Visit note: self-service robotic ice cream kiosk

The customer runs soft-serve stands in leisure parks. People should order and pay at a terminal, watch a robot fill their cup behind glass while a humanoid host greets them, and take the cup from a hatch. It is a premium attraction: looks and uptime count before cost. They want 30 a year.

- Size: at most 1.85 m wide, 2 m deep and 1.9 m high without the cord; 900 kg.
- Supply: 230 V, 5 kW.
- Site: outdoors, sun and showers, up to 35 °C. No wasps in the case.
- Service: only on the customers' side, with 1 m of free floor. Spouts are cleaned daily.
- Their freezer stays: 540 wide, 700 deep, 1,470 high, 200 kg, 2.8 kW. Air enters at its sides and leaves at the back. Five spouts at 62 mm pitch hang 1,057 above its foot, at the front. Each valve lifts 25 mm and needs up to 150 N.
- Cups: paper, 90 mm rim, 65 high, 250 g full, in sleeves of 75. At least 130 servings between refills, each within 40 s of payment.
- Payment by card, coins and notes, with change. An advertising screen of at least 0.4 m².
- The robot's tool face follows ISO 9409-1-31.5-4-M5 and carries 4 kg, for tools they'll try later.
- Nobody may touch the robot while it can move: ISO 13849, category 3. The hatch may push with 60 N at most.
- A discontinued robot once stranded them. We must be able to repair every axis ourselves.

We have the usual shop of a catering-equipment maker: machining, sheet metal, welding, finishing, woodwork, plastics and printing. Foundries, moulders, extruders, toolmakers and electronics houses supply the rest.

---

**Reaching the spouts every day**

The freezer is 700 deep and its spouts face the robot. In a single cabinet a cleaner would reach over 0.9 m of worktop, past glass and arm. Access from behind fails too, as the freezer itself is in the way.

So I split the kiosk. A counter 890 deep carries everything the customer uses, and a bay 760 deep holds the freezer. The counter is open behind and rolls 800 forward, within the free metre, where two ropes stop it. Its four castors take 150 kg each. Two tapered pins bring it back: a 6 mm nose enters a 16.3 bore, so it may start 5 off. Two toggle latches close the seam.

Both frames are 40 x 40 x 2 steel tube, sawn and welded, with 2 mm panels. This suits 30 a year, as it needs no dies.

**Cups from below, turned over by the arm**

A sleeve of 75 cups stands 585 high. Hung above the worktop in a case 750 high, it would leave 165 for cup and gripper and hide the show. I put two sleeves upside down under the worktop, on screw lifts with 500 of travel. A silicone lip with an 87 bore lets one 90 rim through at a time. Platform and cups weigh about 1.2 kg, or 12 N, against 50 N; whether the other 38 N push every rim through the lip has to be tested. Cups nest at 7.03, so 500 / 7.03 gives 71 steps and 72 cups from each sleeve; the last three stay down.

The robot must therefore turn each cup over. A four-axis arm keeps its tool upright and would need a separate turner. A six-axis arm grips the cup from the side and rolls its last axis by half a turn. The farthest spout and cup stack lie about 544 from its first axis; the arm reaches 575 to the wrist, and the cup another 212.

**An arm we can repair**

A bought arm would save six castings, but repeats the customer's trouble. We cast the links in A356 and buy strain wave reducers, bearings, belts and servo kits. At this volume sand casting fits: patterns are cheap, and cores give hollow links for the harness. Die-casting tools wouldn't pay. Seats are machined afterwards.

The worst static case is the arm stretched level, with 4 kg centred 60 beyond the flange. Link masses are estimates.

- J2: (4 x 0.713 + 4.1 kg m) x 9.81 = 68 N m, against 100 rated.
- J3: (4 x 0.438 + 1.15) x 9.81 = 28 N m, against 45.
- J4 and J5: 4 x 0.138 x 9.81 = 5.4 N m, and about 0.5 for the wrist, against 17 and 9.
- Gravity puts no torque on J1. Its 85 N m turn about 3.5 kg m² at 24 rad/s².
- J6 has 5 N m, enough for 4 kg centred up to 127 off its axis.

The motors turn at about 3,000 rpm at full joint speed, and all have brakes.

The arm stands on a 100 x 100 x 4 tube, 795 long. At J2's peak of 215 N m the tube's top tilts by 215,000 x 795 / (210,000 x 2.36e6) = 0.00034 rad, or 0.2 mm at 650 reach. The frame's 40 mm tube would give 7 mm.

The gripper's fingers press with 15 N each. A full cup weighs 2.5 N, so friction of 0.08 holds it at rest; the grip at full pace has to be tried with full cups. The 4 kg belong to the flange; this gripper holds about 0.3 kg.

**A hatch that cannot push hard**

Fixed to its screw, the hatch could press with the drive's 150 N peak. Instead it lies loose on a lifter that only pushes up. It closes by its own weight, 4.7 kg x 9.81 = 46 N, and an oil damper limits it to 150 mm/s. Going up, the drive is limited to 80 N, which leaves just over 30 N at the edge. A light barrier sends it up again.

A spring-locked guard lock holds it shut. Through two channels it gives the arm torque only while the hatch is shut and locked. The host's full supply and the valves' supply hang on the same lock. A switch at the seam stops the drives when the counter is rolled away.

**Valves, host and terminal**

Five 200 N actuators lift the valves, against 150 N needed. If power fails, all must shut: 5 x 24 W x 1.25 s = 150 J, from a 500 J buffer.

The host has ten geared servos. One arm, about 0.9 kg centred 0.33 m out, asks 2.9 N m at the shoulder against 3.3 continuous. That is tight, so her upper arms rest hanging, with the elbows bent. The elbow needs about 1.3 of 3.3 N m. The head asks about 0.25 of 1.3 N m at full tilt. The wrist carries little but the hand's offset. Her shells are printed, as moulds for shapes this large don't pay at 30 a year.

The terminal is folded steel. Its locked door carries the coin and note units, with a coin hopper behind it. Nine bought LED modules make a screen of 0.96 x 0.48 m.

**Sun, rain and warm air**

The freezer breathes through 105 slots of 70 x 8 in each side wall and a grille in the back wall. It blows out through a duct of its own, straight through that wall. Vents have 1 mm mesh.

The glass is 8 mm, toughened. A steel portal carries the rear of the roof pane. Half the pane, the bearer and the seal's squeeze make 310 N, and the 1,482 span sags 0.85 mm. The D seal above is squeezed by 3.6, so it stays shut. A flashing on the bay laps 33 over the glass.

Spills fall through a slotted tray into a vacuum-formed ABS pan, which drains to a 10 litre tank. Tray and pan lift out.

**Cables, assembly and service**

Cables to the bay pass one gland plate and lie in loops longer than the ropes allow. The arm's harness runs inside its links; only the gripper's lead and the short cable into the base show.

The frames are welded and coated first. Then come the electrics, lifts and hatch, the arm from its base outward, the host, the terminal and the glass. The bay is fitted out separately, and the counter is latched to it last. J1, J4 and J6 have their reducers bonded to the motors, so each pair is changed as one.

**Check against the brief**

Nothing that "must" change below is in the model yet, and its release waits for all of it.

- Size: met; 1,660 wide over the slats, 1,798 deep from change cup to isolator, 1,721 high.
- Mass: met on estimate; 680 kg, perhaps 760. Weigh the first.
- Power: to be tested. With the arm controller at its full 1,500 W, it and the freezer would take 4,300 W and leave 700 W, but the low-voltage supplies could deliver 920 W. So the controller's settings hold it to 1,000 W: 5,000 - 2,800 - 1,000 leaves 1,200 W, enough for 920 W down to 77% efficiency. The arm's pace at that limit has to be tested.
- Service from the front: partly missed. Filling, washing the spouts and repairs in the counter need only the 800 of roll. The drives need a reset after each roll-away, and on the bay's back it would be out of reach, so the stop button and the keyed reset sit in the counter's front; visitors can press the stop too. But the latches and the way into the gap are at the sides, the isolator is on the back, and some meshes are reached only from the back or the sides. The isolator and a release for the latches must move behind the terminal's locked door; how they fit there has to be worked out. Can the buyer keep the sides and back free for the way in and the meshes?
- Freezer: met for size and valves; it has 18 free to the posts and rear rails and 60 above, and the valves have 200 N. Its air has its own ways in and out, but the flow through the meshes has to be measured.
- Servings: met, 144, if the lifts push every rim through the lip.
- 40 s: to be tested. The motions take about 16 s with a 2.7 s draw; a real fill is slower.
- Payment and screen: met, 0.46 m².
- Tool face: partly missed; screws, pin and 20 mm pilot follow the standard, but the rim is 70 across, not 40, so a tool must centre on the pilot. The flange must get a 40 mm collar, notched round the reducer's six screws; how far that lengthens the wrist, and what it costs in payload, has to be worked out.
- 4 kg: met at the flange on the estimated masses, not with this gripper.
- Hatch force: to be tested. At rest it is 46 N by weight, but meeting a hand at up to 150 mm/s the hatch also gives off 0.05 J, which adds to that. Measure the peak; if it passes 60 N, the damper must be stiffer.
- No contact with the moving robot: missed. The lock circuit is laid out for category 3. Under the shut hatch's bar 17 would stay open, and a finger fits through that, so a steel sill 12 high leaves only 5. It is welded on the surround behind the light barrier's beam, as on the hatch it would hang below it. But there are still 12 between bar and pane and up to 20 behind the front glass, and a child's finger fits through both. Rigid strips with rubber lips must close them, round the pane's foot, top and sides; how they clear the glass clamps as the hatch moves has to be worked out. Then try all with a test finger, weigh the hatch again and check that it still falls shut against the lips.
- Wasps: missed at the hatch, through those same gaps, through the 5 over the sill and whenever it opens. The sill must get a rubber lip that closes the 5, and an air curtain must guard the opening; its flow has to be tested. The vents are screened.
- Rain: to be tested.
- 35 °C in the sun: to be tested. Ordinary printing resins soften from about 55 °C, which the arm's covers may reach behind glass. So all printed parts are of ASA, which softens near 100 °C but needs more sanding.
- Repair: partly met. Castings are ours and the reducers are common sizes, but housed servos are too long to replace the motor kits. So each kiosk comes with a spare kit for every axis, those of J1, J4 and J6 bonded to their reducers, and a spare controller. That mends one failure of each; how many more its life asks for has to be worked out.
- Cost: not costed.

Other weak spots stay open. With the hatch open the host stands on 1.2 A, which may not hold both forearms: at 4.4 A for 10 N m, elbows and shoulders take 4 x 0.57 = 2.3 A, less what gear friction saves. These joints must get balance springs, whose size has to be worked out. Her shoulder bearings are bonded on printed seats, so the bond must be load-tested hot. The meshes need brushing; the first kiosk must show how often. Panel edges are broken by hand and must be inspected before coating. The upper arm's thick throat may hide a shrinkage void, so the first casting gets cut open.

design.py (build123d, millimetres) builds the pieces and their assembly, and ends with product, the parts list, where each made piece names the folder of its shop programs. Its other words: bodies: what moves as one, the first standing still; joins: how the copies of a body hold; joints: a tree, each at 0 in the pose drawn; stops: copies that meet at the end of a range; couples: gears, screws, belts and cables; followers: pushed along until they touch; cables: drawn only; order: each copy with the way it comes from, and how far; show: about six seconds of the product at work; bends: pressed aside as the other moves; yearly: how many are made in a year; spec: the ratings, loads, sizes and flows of such a product; drives: what moves each axis; tools: tool points with their payload. Part 1 of 7:

FILE: design.py
"""Robotic soft-serve kiosk: counter and freezer bay, glass case, six-axis arm, humanoid host, hatch, cup lifts and order terminal."""
import math
from bisect import bisect
from collections import defaultdict, namedtuple
from contextlib import contextmanager
from functools import cache
from itertools import accumulate

from build123d import *


ADD, CUT, KEEP = Mode.ADD, Mode.SUBTRACT, Mode.INTERSECT
X, Y, Z = Vector(1, 0, 0), Vector(0, 1, 0), Vector(0, 0, 1)
FROM_BASE = (Align.CENTER, Align.CENTER, Align.MIN)
SIDES = (1, -1)
COVER_TIP, LIMB_TIP = 35, 90  # how the longest printed pieces lie

# ---- Fasteners and fits ----
PITCH = {2: 0.4, 2.5: 0.45, 3: 0.5, 4: 0.7, 5: 0.8, 6: 1, 8: 1.25, 10: 1.5, 12: 1.75}
CLEAR = {2: 2.4, 2.5: 2.9, 3: 3.4, 4: 4.5, 5: 5.5, 6: 6.6, 8: 9, 10: 11}
CAP_HEAD = {2: (3.8, 1.5), 2.5: (4.5, 2), 3: (5.5, 2.5), 4: (7, 3), 5: (8.5, 4), 6: (10, 5), 8: (13, 6), 10: (16, 8)}
BUTTON_HEAD = {3: (5.7, 1.65, 2), 4: (7.6, 2.2, 2.5), 5: (9.5, 2.75, 3), 6: (10.5, 3.3, 4)}
NUT = {4: (7, 3.2), 5: (8, 4.7), 6: (10, 5.2)}
PILOT = {2.9: 2.3, 3.5: 2.8, 4.2: 3.3}  # holes for tapping screws
LARGE_WASHER = {3: (3.2, 9, 0.8), 6: (6.4, 18, 1.6)}  # ISO 7093
LEAD = 0.6  # lead-in chamfer of seats and spigots
RUN = 0.06  # play of running fits, on the diameter
SLIP = 0.04  # play of pilots, off the shaft
DOWEL, DOWEL_OUT, DOWEL_DEEP = 3, 4, 6  # the pins that clock the reducers and their blind holes
DOWEL_LAND, DOWEL_WAIST = 0.8, 2.4  # they are diamond pins: the width of their two lands, and across the relief
NOTCH_W, NOTCH_L = 3, 4  # gauge notches

# ---- Arm: each link has its origin on its joint, x forward, y along the pitch axes, z up ----
ARM_AT = (672, 625)
BASE_H, J2_HEIGHT, UPPER_ARM, ELBOW_RISE, J4_SEAM, FOREARM, WRIST_DROP = 177, 340, 275, 12, 96, 300, 78
SEAM = 1  # gap between links that turn on each other
BASE_D, FOOT_D, FOOT_H, FOOT_PCD, BASE_WALL = 175, 216, 14, 196, 6
BASE_DECK = (138, 150)
SOCKET_Z, SOCKET_FACE, SOCKET_SIZE = 60, 104, (80, 56)
SOCKET_FLANGE, SOCKET_T, SOCKET_HOLES, SOCKET_L = 44.5, 3, 34.9, 62  # MIL-DTL-26482, shell 24
LINK_WALL, COVER_WALL = 5, 2.5
STOCK = 2  # left on cast faces that are machined
PILOT_DEPTH = 3

Gear = namedtuple("Gear", "ring ring_pcd ring_l flange flange_pcd flange_l screw count ring_at dowel_at")  # strain wave units by size; the angles of the output's screws and dowel
SIXTEEN, SIX = tuple(90 * k + a for k in range(4) for a in (-22.5, -7.5, 7.5, 22.5)), tuple(range(30, 360, 60))
SIZE_25, SIZE_20 = Gear(85, 76, 16, 107, 99, 16, 4, 12, SIXTEEN, 34), Gear(70, 62, 16, 90, 82, 14, 3, 12, SIXTEEN, 45)
SIZE_17, SIZE_14 = Gear(60, 52, 14, 80, 73, 14, 3, 6, SIX, 0), Gear(50, 43, 12, 70, 63, 12, 3, 6, SIX, 0)
Motor = namedtuple("Motor", "side pcd screw pilot shaft bore reach stator brake encoder plug end_screw", defaults=(90, 0))  # built-in AC servos: stator, rotor, brake and encoder of a kit
W400, W200, W100, W50 = Motor(60, 70, 4, 50, 22, 16, 26, 40, 20, 24, 180), Motor(60, 70, 4, 50, 14, 0, 29, 32, 20, 22), Motor(40, 46, 3, 30, 16, 12, 24, 40, 20, 16, 180), Motor(40, 46, 3, 30, 8, 0, 23, 30, 20, 16)
W400_SOLID = W400._replace(bore=0, end_screw=6)  # at J2, where no cable passes the shaft
MOTOR_FLANGE, FLAT, END_TAP, CAM_WEB = 5, 0.8, 14, 6
MOTOR_PLUG, PLUG_DEEP = (14, 10), 0.14  # its depth as a share of the motor's side
Fork = namedtuple("Fork", "gear hub gap floor seam wall bearing bore")  # half widths of hub, slot, reducer seat and cover seam; the hub's wall; the far bearing
J2_FORK, J3_FORK, J5_FORK = Fork(SIZE_25, 45, 47.5, 54, 68, 8, (70, 90, 10), 86), Fork(SIZE_20, 45, 47.5, 54, 62, 8, (55, 72, 9), 68.5), Fork(SIZE_14, 38.5, 40.5, 46, 56, 7, (40, 52, 7), 49.5)
TRUNNION_FLANGE, TRUNNION_WALL, WAVE_SPRING = 6, 3.5, 1.5
Belt = namedtuple("Belt", "motor teeth y width plate screws")  # HTD 3M side drives: the motor's place from the joint, and its plate
J3_BELT, J5_BELT = Belt((-36, -141.5), 30, 72.5, 9, (62, 96), (16, 40.5)), Belt((-114, 0), 20, 62.5, 6, (74, 44), (29.5, 14))
BELT_PITCH, BELT_BACK, MOTOR_PLATE, BELT_TAKE_UP, WASHER_T = 3, 1.3, 4, 3, 0.5

SHOULDER_Z = BASE_H + SEAM
J2_UP = J2_HEIGHT - SHOULDER_Z
SADDLE, SHOULDER_FLOOR = 78, 10
SHOULDER_ROWS = [(-STOCK, -87.5, 87.5, -87.5, 87.5, 2), (35, -86, 86, -87.5, 87.5, 2), (62, -77, 77, -87, 87, 2.3), (92, -61, 61, -86, 86, 3.4), (122, -59, 59, -87, 87, 5), (150, -62, 62, -89, 89, 6), (J2_UP + 63, -63, 63, -89, 89, 6)]
SHOULDER_END = dict(end=(63, "z"))
SHOULDER_COVER_AT = [(s * 38, 14) for s in SIDES] + [(s * 45, J2_UP - 42) for s in SIDES]

UPPER_SPINE = [(0, 0, 60), (-12, 48, 57), (-30, 100, 54), (-37, 150, 54), (-30, 205, 54), (-14, 246, 54), (0, UPPER_ARM, 54)]
UPPER_CROWN = [(0, 0), (32, 1.3), (J3_FORK.seam + STOCK, 3.6)]
UPPER_COVER_SPINE = [(-34, 116, 53), *UPPER_SPINE[3:]]
UPPER_COVER_DOME = [(-1, 3.6), (9, 4.4), (18, 8), (24, 15), (28, 25), (30, 35)]  # (height, inset)
UPPER_COVER_ROOM = [(-2, 6), (8, 6.6), (16.5, 10), (22, 16.5), (25.5, 25.5), (27.5, 35)]
UPPER_THROAT = [(90, 150), (40, 170), (12, 171), (-22, 202, 8), (-52, 174), (-130, 160)]
UPPER_STEP_WALL = [(0, 60), (60, 60), (60, 101), (16, 101), (0, 84)]  # the core is held back here, behind the step for the shoulder's cheeks
UPPER_COVER_AT = [(-77, 128), (6, 128), (-69, 216), (15, 214)]

ELBOW_ROWS = [(-52, -52, 52, -66, 66, 4), (6, -52, 55, -66, 66, 4), (36, -52, 57, -58, 58, 3.4), (66, -39, 57.5, -47, 47, 2.3), (84, -33, 57, -44.6, 44.6, 2), (J4_SEAM - SEAM + STOCK, -32.5, 56.5, -44.5, 44.5, 2)]
ELBOW_END = dict(start=(52, "z"))
J4_SEAT = J4_SEAM + 2 - SIZE_17.ring_l - SIZE_17.flange_l
J4_R = ELBOW_ROWS[-1][4]

WRIST_X = FOREARM - J4_SEAM
FOREARM_ROWS = [(-STOCK, -44.5, 44.5, -44.5, 44.5, 2), (10, -45.5, 45.5, -48, 48, 2), (32, -48, 48, -64, 64, 2.6), (60, -50, 50, -75, 75, 3.6), (130, -49, 49, -77, 77, 4.5), (195, -46, 46, -77, 77, 5), (WRIST_X + 46, -46, 46, -77, 77, 5)]
FOREARM_END = dict(end=(46, "z"))
FOREARM_THROAT, FOREARM_BACK = WRIST_X - 68, 10
FOREARM_COVER_AT = [(x, s * z) for x, z in ((68, 33), (166, 33)) for s in SIDES]
OUTLET_X, OUTLET_Z, OUTLET_D = 104, 51, 50
CLIP_AT, CLIP_SPOT, CLIP_EYE = (178, 48.5, 44), 12, (7, 12)
PORT_X, PORT_FLOOR, PORT = 112, 75.6, (16, 12)  # the recess in the forearm's covers

WRIST_NOSE = 46
WRIST_ROWS = [(-41, -41, 41, -58, 58, 4), (4, -41, 41, -58, 58, 4), (24, -40, 40, -47, 47, 3), (40, -38.3, 38.3, -38.2, 38.2, 2), (WRIST_NOSE + STOCK, -38, 38, -38, 38, 2)]
WRIST_END = dict(start=(41, "z"))
J6_SEAT = WRIST_NOSE - 2
WRIST_R = WRIST_ROWS[-1][4]
TOOL_D, TOOL_PCD, TOOL_PILOT, TOOL_PLATE = 70, 31.5, 20, 10  # ISO 9409-1-31.5-4-M5

# ---- Gripper: origin on the tool flange, z up ----
BRACKET_BASE, BRACKET_WEB, BRACKET_DROP, BRACKET_W = 8, (16, 24), 56, 48
GRIPPER_TOP, GRIPPER_RAIL, GRIPPER_END, GRIPPER_W, GRIPPER_RAIL_W = -18, -58, -72, 62, 100
JAW_Y, JAW_END, JAW_RANGE = (10, 24), -90, (-5, 17.5)
SPINDLE_Z, SPINDLE_LEAD = GRIPPER_END + 7, 2
FINGER_W, FINGER_T, FINGER_TIP, CUP_DROP, FINGER_R = 18, 7, -170, -134, 35

# ---- Kiosk: origin on the floor under the counter's front left corner; one-off panels are drawn in this frame ----
WIDTH, COUNTER_D, DEPTH, TOP, ROOF = 1570, 890, 1650, 950, 1700
T = 2  # all panels
UNDER = TOP - T
BAND_Z, SKIRT_Z, RETURN = 775, 25, 62
PLINTH_SLOT_AT, PLINTH_SLOT = (862, 128), (70, 24)  # in the side walls, beside the seam
TUBE, TUBE_WALL, TUBE_R = 40, 2, 4  # frame
FRAME_Z, PLATE_T, FOOT_PLATE, FOOT_T = 90, 8, 80, 12
CASTOR_AT = (12, 12)  # on its foot plate
EDGE = T + TUBE / 2  # from a panel's face to the middle of the tube behind it
IN = T + TUBE
LOW_RAIL, TOP_RAIL, ROOF_RAIL = FRAME_Z + TUBE / 2, UNDER - TUBE / 2, ROOF - TUBE / 2
BED = FRAME_Z + TUBE
COUNTER_POST, BAY_POST, DECK_POST, HATCH_POST = UNDER - TUBE_R - FRAME_Z, ROOF - FRAME_Z, UNDER - BED, UNDER - TUBE - BED
LONG_RAIL, CROSS_RAIL, BAY_RAIL = WIDTH - 2 * IN, COUNTER_D - 2 * IN, DEPTH - COUNTER_D - IN - TUBE
DECK_X = 620
DECK_RAIL = WIDTH - IN - DECK_X - TUBE
PEDESTAL, PEDESTAL_WALL, ARM_PLATE, ARM_PLATE_T = 100, 4, 230, 15
PEDESTAL_L = UNDER - ARM_PLATE_T - BED - PLATE_T
PEDESTAL_FOOT = (ARM_PLATE - 20, 200)
HOST_AT, HOST_RAILS = (1155, 722), (1020, 1290)
FLOOR_LAP = 6  # of the floor sheet on its rails
DOCKS_X, DOCK_D, DOCK_PIN, DOCK_L = (200, 1300), 22, 16, 46  # the pins that locate the modules on each other
ROLL_AWAY, TETHERS_X, TETHER_Y, TETHER_EYE, LUG_T = 800, (760, 1414), (COUNTER_D - 20, COUNTER_D + 20), (28, 20, 12), 6  # how far two ropes let the counter roll; their eyes' width, height and hole

SLAT_D, SLAT_H, SLAT_WALL, SLAT_PITCH, SLAT_ROWS, SLAT_R, SLAT_END, SPIGOT = 45, 35, 2, 107, 6, 40, 65, 15
SLAT_Z = [BAND_Z - 8 - SLAT_H / 2 - k * SLAT_PITCH for k in range(SLAT_ROWS)]
SLAT_SCREW_IN = 90
LED_X, LED_Z, LED_W, LED_H, LED_T, LED_CASE = 70, 250, 320, 160, 15, 28
TERMINAL_X, TERMINAL_Z, TERMINAL_Y, DOOR_D = (1035, 1485), (430, 859), -62, 15
TERMINAL_MID = sum(TERMINAL_X) / 2
TERMINAL_HOLE = (TERMINAL_X[0] + 25, TERMINAL_X[1] - 25)
FRONT_SLATS = {"Top slat": (SLAT_END, TERMINAL_X[0], 0), "Terminal slat": (TERMINAL_X[0], WIDTH - SLAT_END, 4), "Bottom slat": (SLAT_END, WIDTH - SLAT_END, 5)}
SIDE_SLAT, BAY_SLAT = COUNTER_D - 1, DEPTH - COUNTER_D - 1
HANDLE_Y, HANDLE_Z, HANDLE_L, LATCH_Z = 455, 852, 160, 802
BACK_SPLIT = 1338
DUCT_AT, DUCT, DUCT_RIM = (330, 520), 440, 30
BAY_FLOOR_LAP, MESH_FRAME, MESH_T = 12, 6, 0.4  # the bay's floor under its rails, and the insect screens on all vents
Mesh = namedtuple("Mesh", "w h rim screws")
SIDE_MESH, BACK_MESH, DUCT_MESH = Mesh(650, 506, 14, (318, 2 * SLAT_PITCH)), Mesh(510, 296, 14, (248, 100)), Mesh(DUCT - 12, DUCT - 12, 24, (DUCT / 2 - 17, 150))
SIDE_MESH_HOLE = 5  # for M4, wide enough for the scatter of a bought frame of that size
FAN, FAN_T, FAN_BORE, FAN_HOLES = 120, 38, 114, 105
FLASHING_Y, FLASHING_LAP, FLASHING_FOOT, ROOF_SEAL, SIDE_SEAL, SILL_SEAL, SEAL_SQUEEZE = 893, 46, 30, (14, 12), (14, 20), (8, 3), 0.3

HOOD_TILT, HOOD_L, HOOD_BACK = 16, 340, 73
SCREEN_W, SCREEN_FROM, SCREEN_TO, SCREEN_T = 330, 46, 310, 26
SPEAKER_AT = (38, 990)
LOCKS_AT = [(1080, 666), (1080, 521)]
COIN_AT, NOTE_AT, CHANGE_AT = (1268, 786), (1396, 770), (1238, 594)
COIN_OUTLET, FUNNEL_TOP, STACKER_Y, STACKER_H, NOTE_WAY = (14, 44), 733, (-36, 60), 190, (30, 34)
HINGE_AT, HINGE_Z = (TERMINAL_X[1] + 7, TERMINAL_Y + DOOR_D + 0.5), (500, 790)

GLASS, JOINT, GLASS_X, GLASS_Y = 8, 3, 12, 88
GLASS_Z = TOP + JOINT
HATCH_X, HATCH_W, HATCH_TOP = 432, 296, 1196
FRONT_POSTS_X = (HATCH_X, TERMINAL_X[0] + 15)  # behind the front wall
GLASS_PLAY = 2  # toughened glass is cut to EN 12150, and can't be trimmed
FRONT_GLASS_Z = GLASS_Z + T  # a full joint over the surround. The joints are filled with clear silicone, which isn't drawn
GLASS_BACK = COUNTER_D - SIDE_SEAL[1] * (1 - SEAL_SQUEEZE)  # the panes end 14 short of the bay
PORTAL_GAP, BUFFER, BUFFERS_X, ROOF_BED = 4, (20, 5), (100, WIDTH - 100), (20, JOINT)  # the steel portal behind the glass, which carries its roof and meets the bay first
PORTAL_X, PORTAL_Y = GLASS_X + GLASS + PORTAL_GAP + TUBE / 2, COUNTER_D - PORTAL_GAP - TUBE / 2
ROOF_POST, ROOF_BEARER, ROOF_SEAL_Y = ROOF_RAIL - TOP, WIDTH - 2 * PORTAL_X, COUNTER_D - SIDE_SEAL[1] - ROOF_SEAL[0] / 2
CLAMP_W, CLAMP_H, CLAMP_T, CLAMP_FOOT = 55, 45, 24, 12
CLAMP_BEVEL, CLAMP_SEAM = 1.5, 6  # of the plates' edges; how deep the seam between two outer plates is
FRONT_CLAMPS, SIDE_CLAMPS, ROOF_CLAMPS, ROOF_SIDE_CLAMPS = (140, 715, 1400), (212, 735), (140, HATCH_X, 735, 1440), (250, 745)
MID_CLAMP_Z, CORNER_CLAMP_Z, CAMERA_AT = 1291, 1570, (90, 184)

HATCH_Y, HATCH_LIFT, UPRIGHT_X, BAR, UPRIGHT_L, BAR_Z, SIDE_CLAMP_Z, PANE_TOP = 120, 220, 178, 16, 188, 977, 1112, 1222
GUIDE_D, BUSH_L, ROD_TAP, ROD_SOCKET, BARRIER_LEAD = 12, 57, 18, 38, (206, 110)
CROSSBAR_Z = UNDER - BUSH_L - HATCH_LIFT - PLATE_T
LIFTER_Z, LIFTER_DROP, LIFTER_ROD_X, GUARD_X, GUARD_SIZE = CROSSBAR_Z - PLATE_T, 15, -42, 42, (32, 44, 130)
TONGUE, TONGUE_FOOT, TONGUE_IN, TONGUE_PLAY, OVERTRAVEL = (16, 3), 6, 26, 1.5, 6  # the lock's blade, how far it enters, and its room to each side and below
DAMPER_X, DAMPER_D, DAMPER_L, DAMPER_ROD, DAMPER_NECK = -74, 15, 262, 6, 12
HATCH_ROD = TOP + T + ROD_SOCKET - CROSSBAR_Z - PLATE_T
SURROUND, PAN, PAN_DEPTH = ((195, 665), (76, 420)), ((HATCH_X - 155, HATCH_X + 155), (137, 387)), 40
PAN_RIM, PAN_WALL, PAN_LEDGE, PAN_DRAFT = 12, 2.6, 12, 3
PAN_FALL, SUMP_D, SUMP_DEEP, WELL_WALL = 3, 30, 2.5, 2.4  # the floor falls from all sides to a sump, in which the drain lies just under flush
TRAY_Z, PAN_FLOOR = TOP + T + PAN_WALL, TOP - PAN_DEPTH + PAN_WALL
STACKS_AT, SPARE_COLLARS, DISCS_AT, PUCK_AT = [(146, 542), (150, 774)], [(815, 222), (815, 452)], [(372, 610), (1210, 330)], (112, 200)
COLLAR_D, COLLAR_H, CUP_HOLE, ROD_PCD, DISC_D = 214, 18, 96, 112, 210
PUCK_H, PUCK_RECESS = 16, (50, 6)
LIFT, PLATFORM_T, PLATFORM_D, LIFT_SCREW_X, SHELF_T, NUT_DROP = 500, 36, 144, -58, 4, 12
HATCH_LEAD, LIFT_LEAD, STEPPER_L, HATCH_MOTOR_L = 8, 2, 40, 88  # a lift's screw locks itself; the hatch's doesn't, and has a brake
PLATFORM_Z = UNDER - LIFT - PLATFORM_T
LIFT_ROD = UNDER - PLATFORM_Z + NUT_DROP
HATCH_SHELF_Z = LIFTER_Z - LIFTER_DROP - NUT_DROP - SHELF_T
LIFTER_ROD, SHELF_DROP = CROSSBAR_Z + HATCH_LIFT - HATCH_SHELF_Z - SHELF_T, CROSSBAR_Z - HATCH_SHELF_Z
CUP_RIM, CUP_BASE, CUP_H, CUP_BEAD, CUPS, STACK_TOP = 90, 78, 65, 3, 75, 1033
LIP_BORE, LIP_D, LIP_T, LIP_Z = 87, 104, 2, 14  # in a groove of the collar

FREEZER_X, FREEZER_Y, FREEZER_TOP, FREEZER_RECESS = (60, 600), (930, 1590), 1600, 1010
VALVE_MID, VALVE_PITCH, VALVE_Y, VALVE_LIFT, VALVE_PIN_Z, HEAD_Y = 340, 62, 922, 25, 1331, 950
VALVES_X = [VALVE_MID + k * VALVE_PITCH for k in range(-2, 3)]
BLOCK_Z = (1195, 1315)
BEARERS_X = (FREEZER_X[0] + 50, FREEZER_X[1] - 50)

# ---- Host: origin on the worktop under her shoulders, facing -y ----
Servo = namedtuple("Servo", "w l t end horn pcd screw fix")  # bus servos with a horn on each face
BIG, MIDDLE, SMALL = Servo(34, 58, 44, 14, 28, 22, 2.5, (4, 24)), Servo(28, 46, 34, 11, 21, 16, 2, (4, 24)), Servo(20, 34, 26, 10, 17, 12, 2, (4, 18))
HORN, SHELL, HORN_BITE = 3, 3, 2.5
HOST_FOOT_D, HOST_FOOT_T, SPINE_TOP, YOKE_T = 284, 12, 350, 3  # spine and yoke
YOKE_Y = BIG.w / 2
SPINE_Y = YOKE_Y + YOKE_T + TUBE / 2
SPINE_BOLTS, CHEST_BOSSES = (262, 338), [(s * 80, z) for s in SIDES for z in (272, 338)]
WAIST_TOP, CHEST_TOP, CHEST_SEAM = 180, 400, 124
TORSO_ROWS = [(HOST_FOOT_T - 2, -112, 112, -88, 80, 2.6, 0), (60, -113, 113, -90, 80, 2.7, 0), (125, -124, 124, -95, 82, 2.9, 0), (180, -146, 146, -108, 84, 3.2, 0), (228, -159, 159, -117, 85, 4, 0),
              (300, -160, 160, -104, 85, 4.5, 0), (365, -158, 158, -88, 78, 4.5, 0), (CHEST_TOP, -154, 154, -76, 70, 4.5, 0)]
TORSO_END = dict(end=(20, "flat"), draft=0)
SIDE_PANEL = [(74, HOST_FOOT_T - 5), (200, HOST_FOOT_T - 5), (200, 170), (128, 170), (90, 128, 60)]
BREAST_W, BREAST_L, BREAST_AT, BREAST_TILT = 244, 172, (0, -123, 200), 11
SHOULDER_H, HORN_X, ROLL_X, HOST_UPPER, HOST_FORE, LIMB = 320, 157, 203, 220, 232, 62
PIVOT, PIVOT_X, PIVOT_PCD, PIVOT_BOSS = (75, 95, 10), HORN_X - 2, 102, 114  # the ball bearing that carries each arm
NECK_Y, NECK_H, NECK_D, NECK_TOP, TILT_H = YOKE_Y - MIDDLE.w / 2, 399, 68, 446, 505
FACE_ROWS = [(446, -17, 17, -89, -54, 2.2), (470, -36, 36, -94, -18, 2.2), (500, -51, 51, -95, 22, 2.3), (545, -61, 61, -96, 56, 2.4), (656, -62, 62, -92, 66, 2.3)]
FACE_END = dict(start=(5, "flat"), end=(58, "dome"), draft=0)
HAIR_ROWS = [(448, -90, 90, -98, 80, 2.7), (500, -96, 96, -100, 93, 2.6), (555, -97, 97, -100, 98, 2.4), (676, -95, 95, -99, 96, 2.3)]
HAIR_END = dict(end=(82, "dome"), draft=0)
EYE_X, EYE_H, EYE, HAIR_PAD = 28, 555, (32, 21), 67
HAIR_HOLES = [(18, 590), (18, 512)]
CUFF_L, CUFF_H = 38, 88
ELBOW_POSE = {1: 90, -1: 81}  # bend of her left and right elbow


# ======================================================================================================
# Features that many pieces share
# ======================================================================================================
def facing(at, way, x=None):
    """A place whose z points along way."""
    return Location(Plane(at, x_dir=x or (Y if abs(Vector(way).X) > 0.9 else X), z_dir=way))


def tipped(part, angle):
    """A long piece, turned about y as it lies in the printer; its place turns it back."""
    with BuildPart() as lying:
        add(part, rotation=(0, angle, 0))
    return lying.part


def circle_of(pcd, count, start=0, z=0, flip=False):
    """Places on a bolt circle."""
    return [Rot(0, 0, start + 360 * k / count) * Pos(pcd / 2, 0, z) * Rot(180 * flip, 0, 0) for k in range(count)]


def on(frame, places):
    return [frame * place for place in places]


def span(middle, size):
    return (middle - size / 2, middle + size / 2)


def block(x, y, z, mode=ADD, r=0):
    """A box between two values on each axis, its upright edges rounded by r."""
    (x0, x1), (y0, y1), (z0, z1) = sorted(x), sorted(y), sorted(z)
    slab(Plane.XY.offset(z0), oblong(x0, x1, y0, y1, r), z1 - z0, mode)


def rod(d, at, way, length, mode=ADD):
    with Locations(facing(at, way)):
        Cylinder(d / 2, length, align=FROM_BASE, mode=mode)


def holes(d, places, depth, above=0, mode=CUT):
    """A hole under each place, the way a screw's shank points; above opens it upward too."""
    with Locations(*[place * Pos(0, 0, -depth) for place in places]):
        Cylinder(d / 2, depth + above, align=FROM_BASE, mode=mode)


def oblong(x0, x1, y0, y1, r=0):
    return [(x0, y0, r), (x1, y0, r), (x1, y1, r), (x0, y1, r)]


def outline(corners):
    """The face inside corners (x, y) or (x, y, radius)."""
    points, path = [Vector(c[0], c[1]) for c in corners], []
    for k, corner in enumerate(corners):
        p, r = points[k], corner[2] if len(corner) > 2 else 0
        a, b = (points[k - 1] - p).normalized(), (points[(k + 1) % len(points)] - p).normalized()
        half = math.radians(a.get_angle(b)) / 2
        path.append((p + a * (r / math.tan(half)), p + (a + b).normalized() * (r / math.sin(half) - r), p + b * (r / math.tan(half))) if r else (p,))
    edges = []
    for here, following in zip(path, path[1:] + path[:1]):
        if len(here) == 3:
            edges.append(Edge.make_three_point_arc(*here))
        if (following[0] - here[-1]).length > 1e-6:
            edges.append(Edge.make_line(here[-1], following[0]))
    return Face(Wire(edges))


def slab(plane, corners, thickness, mode=ADD, taper=0):
    """An outline on a plane, extruded along the plane's normal."""
    extrude(plane * outline(corners), thickness, dir=plane.z_dir, taper=taper, mode=mode)


def side_plane(y):
    """Seen from the side: its x is x, its y is z, and it extrudes from y toward -y."""
    return Plane((0, y, 0), x_dir=X, z_dir=-Y)


def turned(profile, at=Location(), mode=ADD):
    """A profile of (radius, z) turned about the z axis of at."""
    revolve(at * (Plane.XZ * outline(profile)), Axis(at.position, Plane(at).z_dir), mode=mode)


def seat(d, floor, depth, above=1):
    """A round seat with a lead-in; floor is the place of its bottom, z pointing out."""
    r = d / 2
    turned([(0, 0), (r, 0), (r, depth - LEAD), (r + LEAD, depth), (r + LEAD, depth + above), (0, depth + above)], floor, CUT)


def fold(plane, a, b, t, reach=0, corners=(), angle=90):
    """Bends a flange on the edge a to b of a sheet that lies on plane, its metal left of that edge. The inside radius is t,
    and a positive angle folds toward the plane's normal. The flange is reach long, or runs through corners. Gives its plane."""
    a, b = plane.from_local_coords((*a, 0)), plane.from_local_coords((*b, 0))
    along, up, length = (b - a).normalized(), plane.z_dir, (b - a).length
    hinge = Axis(a + up * (2 * t if angle > 0 else -t), -along if angle > 0 else along)
    revolve(Face(Wire.make_polygon([a, b, b + up * t, a + up * t])), hinge, abs(angle))
    flange = Plane(Vector(Vertex(b).rotate(hinge, abs(angle))), x_dir=-along.rotate(Axis((0, 0, 0), hinge.direction), abs(angle)), z_dir=up.rotate(Axis((0, 0, 0), hinge.direction), abs(angle)))
    free = [(*tuple(flange.to_local_coords(Vector(c[:3])))[:2], *c[3:]) for c in corners] or [(length, reach), (0, reach)]
    slab(flange, [(0, 0), (length, 0), *free], t)
    return flange


def slots(places, length, width, depth):
    """Round-ended slots along the x of each place, cut the way a screw's shank points."""
    shape = outline(oblong(*span(0, length), *span(0, width), width / 2))
    add([place * Solid.extrude(shape, (0, 0, -depth)) for place in places], mode=CUT)


def tapped(d, places, start, end):
    """The threads of a bought unit, from start to end under each screw's head."""
    return [{"male": False, "d": d, "pitch": PITCH[d], "from": (p * Pos(0, 0, -start)).position, "to": (p * Pos(0, 0, -end)).position} for p in places]


# ---- Sculpted bodies, lofted through rows (x, y0, y1, z0, z1, n) ----
def section(x, y0, y1, z0, z1, n, mid, slope, side):
    """The outline across X at x: y0 to y1 wide at height mid, z0 to z1 high. n: 2 an ellipse, 3 full, 6 nearly square; (above, below) if they differ. Both halves lean in from mid by slope, the draft."""
    y, half, edges = (y0 + y1) / 2, (y1 - y0) / 2, []
    for high, power in zip((z1 - mid, z0 - mid), n if isinstance(n, tuple) else (n, n)):
        if abs(high) < 1e-6:
            edges.append(Edge.make_line((x, y1, mid), (x, y0, mid)))
            continue
        lean = min(slope * abs(high), 0.6 * half)
        turns = [k * math.pi / 400 for k in range(401)]
        rise = [abs(math.sin(t)) ** (2 / power) if 0 < k < 400 else 0 for k, t in enumerate(turns)]
        fine = [Vector(x, y + (half - lean * r) * math.copysign(abs(math.cos(t)) ** (2 / power), math.cos(t)), mid + high * r) for t, r in zip(turns, rise)]
        run = [0, *accumulate((b - a).length for a, b in zip(fine, fine[1:]))]
        spots = [(bisect(run, s := run[-1] * k / 12) - 1, s) for k in range(1, 12)]
        points = [fine[0], *(fine[i] + (fine[i + 1] - fine[i]) * ((s - run[i]) / (run[i + 1] - run[i])) for i, s in spots), fine[-1]]
        ways = [Vector(0, -lean, way * high).normalized() * (run[-1] / 12) for way in (1, -1)]
        edges.append(Edge.make_spline(points, ways, parameters=list(range(13)), scale=False))
    return Wire([edges[side < 0], Edge.make_line((x, y0, mid), (x, y1, mid))] if side else edges)


def rounded(s, depth, how):
    """Rows that close the end s over depth: a "dome", a barrel about "y" or "z" (which narrows at its tip, for draft), or "flat" with an edge of that radius."""
    x, y0, y1, z0, z1, n, mid = s
    y, out = (y0 + y1) / 2, []
    for f in (0.12, 0.2, 0.3, 0.4, 0.5, 0.6, 0.7, 0.8, 0.87, 0.93, 0.97, 0.99, 1):
        fy, fz = {"dome": (f, f), "y": (1, f), "z": (f, 1 - (1 - f) ** 4 * 1.3), "flat": (1, 1)}[how]
        edge = abs(depth) * (1 - f) * (how == "flat")
        out.append((x + depth * (1 - math.sqrt(1 - f * f)), y + (y0 - y) * fy + edge, y + (y1 - y) * fy - edge, mid + (z0 - mid) * fz + edge, mid + (z1 - mid) * fz - edge, n, mid))
    return out


def even(rows):
    """Rows at even steps, on curves that pass through the given ones and never overshoot them: a loft through uneven sections bulges."""
    flat = [(*r[:5], *(r[5] if isinstance(r[5], tuple) else (r[5], r[5])), r[6]) for r in rows]
    steps = [math.hypot(b[0] - a[0], max(abs(v - u) for u, v in zip(a[1:5], b[1:5]))) for a, b in zip(flat, flat[1:])]
    rates = [[(v - u) / h for u, v in zip(a, b)] for a, b, h in zip(flat, flat[1:], steps)]
    slopes = [rates[0], *([2 * p * q / (p + q) if p * q > 0 else 0 for p, q in zip(a, b)] for a, b in zip(rates, rates[1:])), rates[-1]]
    out, count = [], min(max(round(sum(steps) / 15), 20), 40)
    for i in range(count):
        s, k = i * sum(steps) / (count - 1), 0
        while k < len(steps) - 1 and s > steps[k]:
            s, k = s - steps[k], k + 1
        t, h = s / steps[k], steps[k]
        r = [(1 + 2 * t) * (1 - t) ** 2 * a + t * (1 - t) ** 2 * h * p + t * t * (3 - 2 * t) * b + t * t * (t - 1) * h * q for a, b, p, q in zip(flat[k], flat[k + 1], slopes[k], slopes[k + 1])]
        out.append((*r[:5], (r[5], r[6]), r[7]))
    return out


def laid(rows, wall, start, end, past):
    rows = [(*r[:5], r[5] if len(r) > 5 else 2.5, r[6] if len(r) > 6 else (r[3] + r[4]) / 2) for r in rows]
    if wall:
        slope = lambda k, i: (rows[min(k + 1, len(rows) - 1)][i] - rows[max(k - 1, 0)][i]) / (rows[min(k + 1, len(rows) - 1)][0] - rows[max(k - 1, 0)][0])
        rows = [(r[0], *(r[i] + wall * math.hypot(1, slope(k, i)) * (1 if i % 2 else -1) for i in range(1, 5)), *r[5:]) for k, r in enumerate(rows)]
    for way, how in ((1, start), (-1, end)):
        first, rest = (rows[0], rows[1:]) if way > 0 else (rows[-1], rows[-2::-1])
        first = (first[0] + way * (wall if how else -past * bool(wall)), *first[1:])
        rows = ((rounded(first, way * max(how[0] - wall, 1), how[1]) if how else [first]) + rest)[::way]
    return even(rows)


def body(rows, wall=0.0, start=None, end=None, side=0, past=1.0, draft=1.5, at=Plane.XY):
    """A smooth solid along X through rows (x, y0, y1, z0, z1, n, mid); n and mid may be left off; mid = z0 (a flat bottom) is for solid bodies with square or dome ends only.
    start, end: (depth, "dome", "y", "z" or "flat") closes that end inside the first or last x, round or with an edge radius, and the next row lies further in than depth; None cuts it square and leaves it open.
    With wall: the room inside, which runs past an open end. side: 1 or -1 gives only what lies above or below mid; a room then reaches 1 past it, so that a half shell is the one less the other. at: where X, Y and Z lie."""
    rows = [(*r[:6], r[6] - side * bool(wall)) for r in laid(rows, wall, start, end, past)]
    near = [(rows[max(k - 1, 0)], rows[min(k + 1, len(rows) - 1)]) for k in range(len(rows))]
    steep = [min(math.hypot(1, max(abs(b[1] - a[1]), abs(b[2] - a[2])) / (b[0] - a[0])), 4) for a, b in near]
    return Solid.make_loft([at * section(*r, math.tan(math.radians(draft)) * s, side) for r, s in zip(rows, steep)])


def contour(spine, inset, y):
    """The smooth outline round a chain of circles (x, z, radius), at y and inset by so much, in two halves."""
    stations = range(len(spine))
    ways = [math.atan2(spine[min(k + 1, stations[-1])][1] - spine[max(k - 1, 0)][1], spine[min(k + 1, stations[-1])][0] - spine[max(k - 1, 0)][0]) for k in stations]
    turns = [(0, t) for t in (180, 210, 240)] + [(k, -90) for k in stations] + [(-1, t) for t in range(-60, 90, 30)] + [(k, 90) for k in reversed(stations)] + [(0, t) for t in (120, 150, 180)]
    point = lambda k, turn, less: Vector(spine[k][0], y, spine[k][1]) + Vector(spine[k][2] - less, 0, 0).rotate(Axis.Y, -math.degrees(ways[k]) - turn)
    rim = [point(k, turn, 0) for k, turn in turns]
    run = [0, *accumulate((b - a).length for a, b in zip(rim, rim[1:]))]
    way = Vector(1 - inset / spine[0][2], 0, 0).rotate(Axis.Y, 90 - math.degrees(ways[0]))
    curve = Edge.make_spline([point(k, turn, inset) for k, turn in turns], [way, way], parameters=run, scale=False)
    return Wire([curve.trim(0, 0.5), curve.trim(0.5, 1)])


def stack(spine, levels, wall=0):
    """A solid through that outline at each level (y, inset)."""
    return Solid.make_loft([contour(spine, inset + wall, y) for y, inset in levels])


# ======================================================================================================
# Standard parts
# ======================================================================================================
@cache
def make_cap_screw(d, length):
    """ISO 4762."""
    head, key = CAP_HEAD[d]
    with BuildPart() as screw:
        turned([(0, -length), (0.38 * d, -length), (d / 2, 0.12 * d - length), (d / 2, 0), (head / 2, 0), (head / 2, 0.9 * d), (0.45 * head, d), (0, d)])
        with BuildSketch(Plane.XY.offset(d)):
            RegularPolygon(key / 2, 6, major_radius=False)
        extrude(amount=-0.55 * d, mode=CUT)
    return screw.part


@cache
def make_button_screw(d, length):
    """ISO 7380."""
    head, high, key = BUTTON_HEAD[d]
    with BuildPart() as screw:
        turned([(0, -length), (0.38 * d, -length), (d / 2, 0.12 * d - length), (d / 2, 0), (head / 2, 0), (head / 2, 0.15 * high), (0.45 * head, 0.4 * high), (0.6 * key, high), (0, high)])
        with BuildSketch(Plane.XY.offset(high)):
            RegularPolygon(key / 2, 6, major_radius=False)
        extrude(amount=-0.6 * high, mode=CUT)
    return screw.part


@cache
def make_tapping_screw(d, length):
    with BuildPart() as screw:
        turned([(0, -length), (0.1 * d, -length), (d / 2, 0.8 * d - length), (d / 2, 0), (0.95 * d, 0), (0.95 * d, 0.48 * d), (0.62 * d, 0.83 * d), (0, 0.83 * d)])
    return screw.part


@cache
def make_set_screw(d, length):
    """ISO 4026."""
    with BuildPart() as screw:
        turned([(0, -length), (0.38 * d, -length), (d / 2, 0.12 * d - length), (d / 2, 0), (0, 0)])
        with BuildSketch():
            RegularPolygon(d / 4, 6, major_radius=False)
        extrude(amount=-0.5 * d, mode=CUT)
    return screw.part


@cache
def make_nut(d):
    """ISO 4032."""
    flats, high = NUT[d]
    with BuildPart() as nut:
        with BuildSketch():
            RegularPolygon(flats / 2, 6, major_radius=False)
            Circle(d / 2, mode=CUT)
        extrude(amount=high)
    return nut.part


@cache
def make_ring(bore, outside, width):
    """A washer, gasket, sleeve or standoff."""
    with BuildPart() as ring:
        turned(oblong(bore / 2, outside / 2, 0, width))
    return ring.part


def make_stud():
    """Self-clinching M4, flush with the sheet's far face."""
    with BuildPart() as stud:
        turned([(0, 0), (2, 0), (2, 9.52), (1.55, 10), (0, 10)])
    return stud.part


@cache
def make_dowel(d, length):
    """ISO 2338."""
    with BuildPart() as dowel:
        turned([(0, 0), (0.4 * d, 0), (d / 2, 0.1 * d), (d / 2, length - 0.1 * d), (0.4 * d, length), (0, length)])
    return dowel.part


@cache
def make_panel_nut(d):
    with BuildPart() as nut:
        with BuildSketch():
            RegularPolygon(d / 2 + 2.5, 6, major_radius=False)
            Circle(d / 2, mode=CUT)
        extrude(amount=4)
    return nut.part


@cache
def make_grommet(hole):
    r = hole / 2
    with BuildPart() as grommet:
        turned([(r - 2, 1.5), (r + 1.5, 1.5), (r + 1.5, 0), (r, 0), (r, -T), (r + 1.5, -T), (r + 1.5, -T - 1.5), (r - 2, -T - 1.5)])
    return grommet.part


def make_split_grommet(hole, cable_d):
    """Slit to its rim, so that it goes round a cable that has its plug on."""
    r, bore = hole / 2, cable_d / 2 + 0.2
    with BuildPart() as grommet:
        turned([(bore, 2), (r + 3, 2), (r + 3, 0), (r, 0), (r, -T), (r + 1.5, -T), (r + 1.5, -T - 1.5), (bore, -T - 1.5)])
        block((0, hole), span(0, 0.2), span(0, 10), CUT)
    return grommet.part


def make_harness_clamp():
    """Adhesive saddle with its tie; the cables run along y."""
    with BuildPart() as clamp:
        slab(side_plane(5), oblong(-19, 19, 0, 22, 3), 10)
        slab(side_plane(5), oblong(-17.5, 17.5, 9, 20.5, 2), 10, CUT)
    return clamp.part


@cache
def make_gland(thread, bore):
    with BuildPart() as gland:
        turned([(bore / 2, -8), (thread / 2, -8), (thread / 2, 0), (0.66 * thread, 0), (0.66 * thread, 3.5), (thread / 2, 3.5), (thread / 2, 5.5), (0.66 * thread, 5.5), (0.66 * thread, 15), (thread / 2, 20), (bore / 2, 20)])
    return gland.part


# ======================================================================================================
# Arm: drives
# ======================================================================================================
def motor_screws(m):
    """On the back of a motor's flange, pointing along its shaft."""
    return circle_of(m.pcd, 4, 45, -MOTOR_FLANGE, flip=True)


def flange_screws(g, from_back, count=None):
    return circle_of(g.flange_pcd, count or g.count, 180 / g.count, -g.flange_l * from_back, flip=from_back)


def ring_screws(g, wall):
    return [Rot(0, 0, angle) * Pos(g.ring_pcd / 2, 0, g.ring_l + wall) for angle in g.ring_at]


def ring_dowel(g):
    """Where the output's dowel enters the next link, as the mouth of its hole."""
    return circle_of(g.ring_pcd, 1, g.dowel_at, g.ring_l, flip=True)


def case_dowel(g, at_back):
    """The same for the case, on the face by which it is seated."""
    return circle_of(g.flange_pcd, 1, 0, -g.flange_l * at_back, flip=not at_back)


@cache
def diamond_pin():
    """Relieved along x where it stands out, so that it only clocks what the pilot centres: its hole may lie 0.07 nearer or further."""
    land, waist, tip = DOWEL_LAND / 2, DOWEL_WAIST / 2, math.sqrt((DOWEL - SLIP) ** 2 - DOWEL_LAND ** 2) / 2
    with BuildPart() as pin:
        add(make_dowel(DOWEL - SLIP, 2 * DOWEL_OUT).moved(Pos(0, 0, -DOWEL_OUT)))
        for side in SIDES:
            relief = [(land, DOWEL), (land, tip), (waist, 0), (land, -tip), (land, -DOWEL), (DOWEL, -DOWEL), (DOWEL, DOWEL)]
            slab(Plane.XY, [(side * x, side * y) for x, y in relief], DOWEL_OUT, CUT)
    return pin.part


def dowel_pin(places):
    """The x of each place points away from the joint's axis."""
    add([place * Rot(180, 0, 0) * diamond_pin() for place in places])


def gauge_notch(place):
    """In the rim of a link at its seam, x pointing outward. A key laid in both links' notches sets the joint's zero."""
    slots([place * Pos(NOTCH_W, 0)], 3 * NOTCH_W, NOTCH_W, NOTCH_L)


def motor_plug(m):
    """The middle of the keyed plug on a motor's encoder; x points outward."""
    return Rot(0, 0, m.plug) * Pos(0.41 * m.side, 0, -m.stator - m.brake - 1 - MOTOR_PLUG[1] / 2)


def shaft_with_flat(d, z0, z1, mode):
    with BuildSketch(Plane.XY.offset(z0)) as section_:
        Circle(d / 2)
        with Locations((d - FLAT, 0)):
            Rectangle(d, d, mode=CUT)
    extrude(section_.sketch, z1 - z0, mode=mode)


@cache
def make_stator(m):
    """A servo motor's flange, housing and windings; the shaft points to +z."""
    with BuildPart() as stator:
        block(span(0, m.side), span(0, m.side), (-MOTOR_FLANGE, 0), r=m.side / 8)
        rod(m.side - 1, (0, 0, 0), -Z, m.stator)
        rod(m.pilot - SLIP, (0, 0, 0), Z, 2.5)
        rod(0.6 * m.side + 1, (0, 0, -MOTOR_FLANGE - 3), -Z, m.stator, CUT)
        rod(m.shaft + RUN, (0, 0, 3), -Z, m.stator, CUT)
        holes(CLEAR[m.screw], motor_screws(m), MOTOR_FLANGE)
    return stator.part


@cache
def make_rotor(m):
    with BuildPart() as rotor:
        rod(m.shaft, (0, 0, 3), -Z, 3 + m.stator + m.brake + m.encoder - 3)
        rod(0.6 * m.side, (0, 0, -MOTOR_FLANGE - 3.05), -Z, m.stator - MOTOR_FLANGE - 3.1)  # magnets
        rod(0.6 * m.side, (0, 0, -m.stator - 10), -Z, 3)  # brake disc
        rod(0.5 * m.side, (0, 0, -m.stator - m.brake - 4), -Z, 1)  # code disc
        shaft_with_flat(m.shaft, 3, m.reach, ADD)
        if m.bore:
            rod(m.bore, (0, 0, m.reach), -Z, 200, CUT)
        if m.end_screw:
            holes(m.end_screw, [Pos(0, 0, m.reach)], END_TAP)
    return rotor.part


@cache
def make_brake(m):
    r, shaft, disc = 0.42 * m.side, (m.shaft + RUN) / 2, 0.3 * m.side + 1
    with BuildPart() as brake:
        turned([(shaft, 0), (r, 0), (r, -m.brake), (shaft, -m.brake), (shaft, -13.2), (disc, -13.2), (disc, -9.8), (shaft, -9.8)], Pos(0, 0, -m.stator))
    return brake.part


@cache
def make_encoder(m):
    r, hole = 0.36 * m.side, m.bore / 2
    with BuildPart() as encoder:
        turned([(r - 2, 0), (r, 0), (r, 2 - m.encoder), (r - 2, -m.encoder), (hole, -m.encoder), (hole, 2 - m.encoder), (r - 2, 2 - m.encoder)], Pos(0, 0, -m.stator - m.brake))
        with Locations(motor_plug(m)):
            Box(PLUG_DEEP * m.side, *MOTOR_PLUG)
    return encoder.part


def back_wall(g):
    return g.flange_l / 2


@cache
def make_reducer_case(g, m=None):
    """Rigid ring and the outer race of the crossed roller bearing; the output stands on z = 0. m: the motor that its back takes."""
    with BuildPart() as case:
        r = (g.flange - SLIP) / 2
        turned([(0, -g.flange_l), (r - LEAD, -g.flange_l), (r, LEAD - g.flange_l), (r, -LEAD), (r - LEAD, 0), (0, 0)])
        rod(g.ring - 6 + RUN, (0, 0, 0), -Z, g.flange_l - back_wall(g), CUT)
        rod(0.4 * g.ring + RUN, (0, 0, 0), -Z, g.flange_l, CUT)
        holes(CLEAR[g.screw], flange_screws(g, False), g.flange_l)
        dowel_pin(case_dowel(g, bool(m)))
        if m:
            rod(m.pilot, (0, 0, -g.flange_l), Z, 3, CUT)
            holes(m.screw, on(Pos(0, 0, -g.flange_l), motor_screws(m)), MOTOR_FLANGE + back_wall(g) - 0.5)
    return case.part


@cache
def make_reducer_output(g):
    """Flexible spline and the inner race."""
    r, race, cam, floor = (g.ring - SLIP) / 2, g.ring / 2 - 3, 0.33 * g.ring, back_wall(g) - g.flange_l + 0.05
    with BuildPart() as output:
        turned([(cam, floor), (race, floor), (race, 0.05), (r, 0.05), (r, g.ring_l - LEAD), (r - LEAD, g.ring_l), (0.2 * g.ring + RUN / 2, g.ring_l), (0.2 * g.ring + RUN / 2, g.ring_l - 3), (cam, g.ring_l - 3)])
        holes(g.screw, ring_screws(g, 0), g.ring_l - 2)
        dowel_pin(ring_dowel(g))
    return output.part


J2_SHAFT_END = SIZE_25.ring_l + J2_FORK.wall - W400_SOLID.reach

J2_END_SCREW = facing((0, 0, J2_SHAFT_END - CAM_WEB), -Z)  # reached through the reducer's back, under the shoulder's cover


@cache
def make_wave_generator(g, m, pulley_shaft=0):
    """The oval cam on its hub: bored for the motor's shaft, or with a shaft of its own for a pulley."""
    with BuildPart() as cam:
        rod(0.4 * g.ring, (0, 0, 3.5 - g.flange_l), Z, g.flange_l + g.ring_l - 4.5)
        with BuildSketch(Plane.XY.offset(back_wall(g) - g.flange_l + 0.1)):
            Ellipse(0.33 * g.ring - 0.05, 0.33 * g.ring - 0.8)
        extrude(amount=g.flange_l - back_wall(g) + g.ring_l - 3.2)
        if pulley_shaft:
            shaft_with_flat(m.shaft, -g.flange_l - pulley_shaft, 0, ADD)
        elif m.end_screw:  # the flat drives it, and the screw draws its web against the shaft's end
            shaft_with_flat(m.shaft + SLIP, J2_SHAFT_END, g.ring_l, CUT)
            holes(CLEAR[m.end_screw], [J2_END_SCREW], CAM_WEB)
            holes(2 * m.end_screw, [J2_END_SCREW], 0, g.flange_l)
        else:
            shaft_with_flat(m.shaft + SLIP, -g.flange_l, g.ring_l, CUT)
    return cam.part


def pulley_r(belt):
    return belt.teeth * BELT_PITCH / math.tau - 0.38


def pulley_screw(belt, m):
    return facing((m.shaft / 2 - FLAT + 4, 0, belt.width / 2), X)


@cache
def make_pulley(belt, m):
    """HTD 3M, with rims; the belt runs from z = 0 up."""
    r = pulley_r(belt)
    with BuildPart() as pulley:
        with BuildSketch():
            Circle(r)
            with PolarLocations(r - 0.3, belt.teeth):
                Circle(0.9, mode=CUT)
        extrude(amount=belt.width + 0.4)
        for z in (-1, belt.width + 0.4):
            rod(2 * r + 3, (0, 0, z), Z, 0.8 + 0.2 * (z < 0))
        shaft_with_flat(m.shaft + SLIP, -1, belt.width + 2, CUT)
        holes(3, [pulley_screw(belt, m)], 4.5, r)
    return pulley.part


@cache
def make_belt(belt):
    """Drawn by its back, from the joint's pulley to the motor's along x."""
    length = math.hypot(*belt.motor)
    with BuildPart() as band:
        with BuildSketch(Plane.XY.offset(0.2)):
            with Locations((length / 2, 0)):
                SlotCenterToCenter(length, 2 * (pulley_r(belt) + BELT_BACK))
                SlotCenterToCenter(length, 2 * pulley_r(belt) + 0.02, mode=CUT)
        extrude(amount=belt.width)
    return band.part


def plate_screws(belt):
    return [Pos(a * belt.screws[0], b * belt.screws[1], MOTOR_PLATE) for a in SIDES for b in SIDES]


def make_motor_plate(belt, m):
    """Carries a belt motor; it slides on its slots to tension the belt."""
    with BuildPart() as plate:
        block(span(0, belt.plate[0]), span(0, belt.plate[1]), (0, MOTOR_PLATE), r=8)
        rod(m.pilot + 0.4, (0, 0, 0), Z, MOTOR_PLATE, CUT)
        holes(m.screw, motor_screws(m), MOTOR_FLANGE + MOTOR_PLATE)
        slots([p * Rot(0, 0, 90 * (belt.plate[1] > belt.plate[0])) for p in plate_screws(belt)], 4 + BELT_TAKE_UP, 4, MOTOR_PLATE)
    return plate.part


# ======================================================================================================
# Arm: what the three forks share
# ======================================================================================================
def reducer_in(fork):
    return facing((0, fork.floor, 0), -Y)


def trunnion_in(fork):
    return facing((0, -fork.floor, 0), Y)


def trunnion_screws(fork):
    return circle_of(fork.gear.flange_pcd, 4, 45, -TRUNNION_FLANGE, flip=True)


def jacking_holes(fork):
    """Two of the trunnion's own screws, turned in here, draw it out with its bearing."""
    return circle_of(fork.gear.flange_pcd, 2, 90, -TRUNNION_FLANGE, flip=True)


def gauge_hole(fork, y):
    """At y on the far side. A gauge pin through the cheek into the hub sets the joint's zero"""
    return [facing((fork.gear.flange_pcd / 2, -y, 0), -Y)]


def gauge_way(fork):
    """The gauge pin's way through the trunnion."""
    return circle_of(fork.gear.flange_pcd, 1, 0, -TRUNNION_FLANGE, flip=True)


def hub_floor(fork):
    """The inner face of the hub's wall."""
    return fork.floor - fork.gear.ring_l - fork.wall


def machine_cheeks(fork, joint):
    """Seats for the reducer in the near cheek and for the trunnion in the far one."""
    g = fork.gear
    for side in SIDES:
        floor = joint * facing((0, side * fork.floor, 0), Y * side)
        seat(g.flange, floor, PILOT_DEPTH)
        holes(g.flange + 2, [floor * Pos(0, 0, PILOT_DEPTH)], 0, fork.seam - fork.floor)
    holes(fork.bearing[1] + 1, [joint * facing((0, fork.seam, 0), Y)], 2 * fork.seam)
    holes(g.screw, on(joint * reducer_in(fork), flange_screws(g, True)), g.flange_l + fork.floor - fork.gap + 0.5)
    holes(g.screw, on(joint * trunnion_in(fork), trunnion_screws(fork)), TRUNNION_FLANGE + fork.floor - fork.gap + 0.5)
    holes(DOWEL, on(joint, on(reducer_in(fork), case_dowel(g, False)) + gauge_hole(fork, fork.floor)), fork.floor - fork.gap + 0.5)


def machine_hub(fork, centre):
    """The recess for the reducer's output, and opposite it the bearing's seat and the bore that the screws go in by."""
    g, (_, outside, width) = fork.gear, fork.bearing
    seat(g.ring, facing((0, fork.floor - g.ring_l, 0), Y), fork.hub - fork.floor + g.ring_l)
    seat(outside + SLIP, facing((0, width - fork.hub, 0), -Y), width)
    rod(fork.bore, (0, hub_floor(fork), 0), -Y, 2 * fork.hub, CUT)
    rod(centre, (0, 0, 0), Y, fork.hub, CUT)
    holes(CLEAR[g.screw], on(reducer_in(fork), ring_screws(g, fork.wall)), fork.wall)
    holes(DOWEL, on(reducer_in(fork), ring_dowel(g)), fork.wall)
    holes(DOWEL, gauge_hole(fork, fork.hub), DOWEL_DEEP)


def hub_core(fork, centre):
    rod(fork.bore - 2 * STOCK, (0, hub_floor(fork) - STOCK, 0), -Y, 2 * fork.hub, ADD)
    rod(centre - 2 * STOCK, (0, 0, 0), Y, fork.hub + 10, ADD)


def make_bearing_ring(bearing, outer):
    """Of a deep-groove ball bearing; the balls are drawn as a rib on the inner ring"""
    bore, outside, width = bearing
    play = RUN / 2 * outer
    seat_r, race_r, (z0, z1) = (outside if outer else bore) / 2, (bore + outside) / 4 + play, span(width / 2, 0.4 * width + 2 * play)
    with BuildPart() as ring:
        turned([(race_r, 0), (seat_r, 0, 0.6), (seat_r, width, 0.6), (race_r, width), (race_r, z1), (race_r + 1.2, z1), (race_r + 1.2, z0), (race_r, z0)])
    return ring.part


def make_wave_spring(fork):
    """Presses on the outer ring only. It is drawn flat, at its fitted height"""
    bore, outside, _ = fork.bearing
    return make_ring((bore + outside) / 2 + 1.5, outside - 0.4, WAVE_SPRING)


def make_trunnion(fork):
    """Hollow stub axle in the far cheek; the harness passes through it."""
    bore, _, width = fork.bearing
    r, stub, hollow, shoulder = (fork.gear.flange - 0.16) / 2, (bore + 0.02) / 2, bore / 2 - TRUNNION_WALL, fork.floor - fork.hub - WAVE_SPRING
    with BuildPart() as trunnion:
        turned([(hollow + LEAD, -TRUNNION_FLANGE), (r - LEAD, -TRUNNION_FLANGE), (r, LEAD - TRUNNION_FLANGE), (r, -LEAD), (r - LEAD, 0), (stub + 2, 0), (stub + 2, shoulder), (stub, shoulder),
                (stub, shoulder + width - LEAD), (stub - LEAD, shoulder + width), (hollow + LEAD, shoulder + width), (hollow, shoulder + width - LEAD), (hollow, LEAD - TRUNNION_FLANGE)])
        holes(CLEAR[fork.gear.screw], trunnion_screws(fork), TRUNNION_FLANGE)
        holes(fork.gear.screw, jacking_holes(fork), TRUNNION_FLANGE)
        holes(DOWEL + 1, gauge_way(fork), TRUNNION_FLANGE)
    return trunnion.part


def cover_screws(spots, fork, side):
    return [facing((x, side * (fork.seam + 4), z), Y * side) for x, z in spots]


def cover_bosses(spots, y0, y1, mode):
    holes(11, [facing((x, y1, z), Y) for x, z in spots], y1 - y0, mode=mode)


def face_seams(fork, spots):
    """Faces both cheeks for their covers, and taps the covers' holes."""
    block(span(0, 900), span(0, 2 * fork.seam), span(0, 900), KEEP)
    for side in SIDES:
        holes(3, cover_screws(spots, fork, side), 15)


def belt_motor_in(fork, belt, joint):
    return joint * facing((belt.motor[0], fork.floor, belt.motor[1]), Y)


def machine_motor_seat(fork, belt, m, joint):
    plane = Plane(belt_motor_in(fork, belt, joint))
    slab(plane, oblong(*span(0, belt.plate[0] + BELT_TAKE_UP), *span(0, belt.plate[1] + BELT_TAKE_UP), 7), fork.seam, CUT)
    slab(plane.offset(-12), oblong(*span(0, m.side + BELT_TAKE_UP), *span(0, m.side + BELT_TAKE_UP), 7), 13, CUT)
    holes(3, on(plane.location, plate_screws(belt)), MOTOR_PLATE + 11)
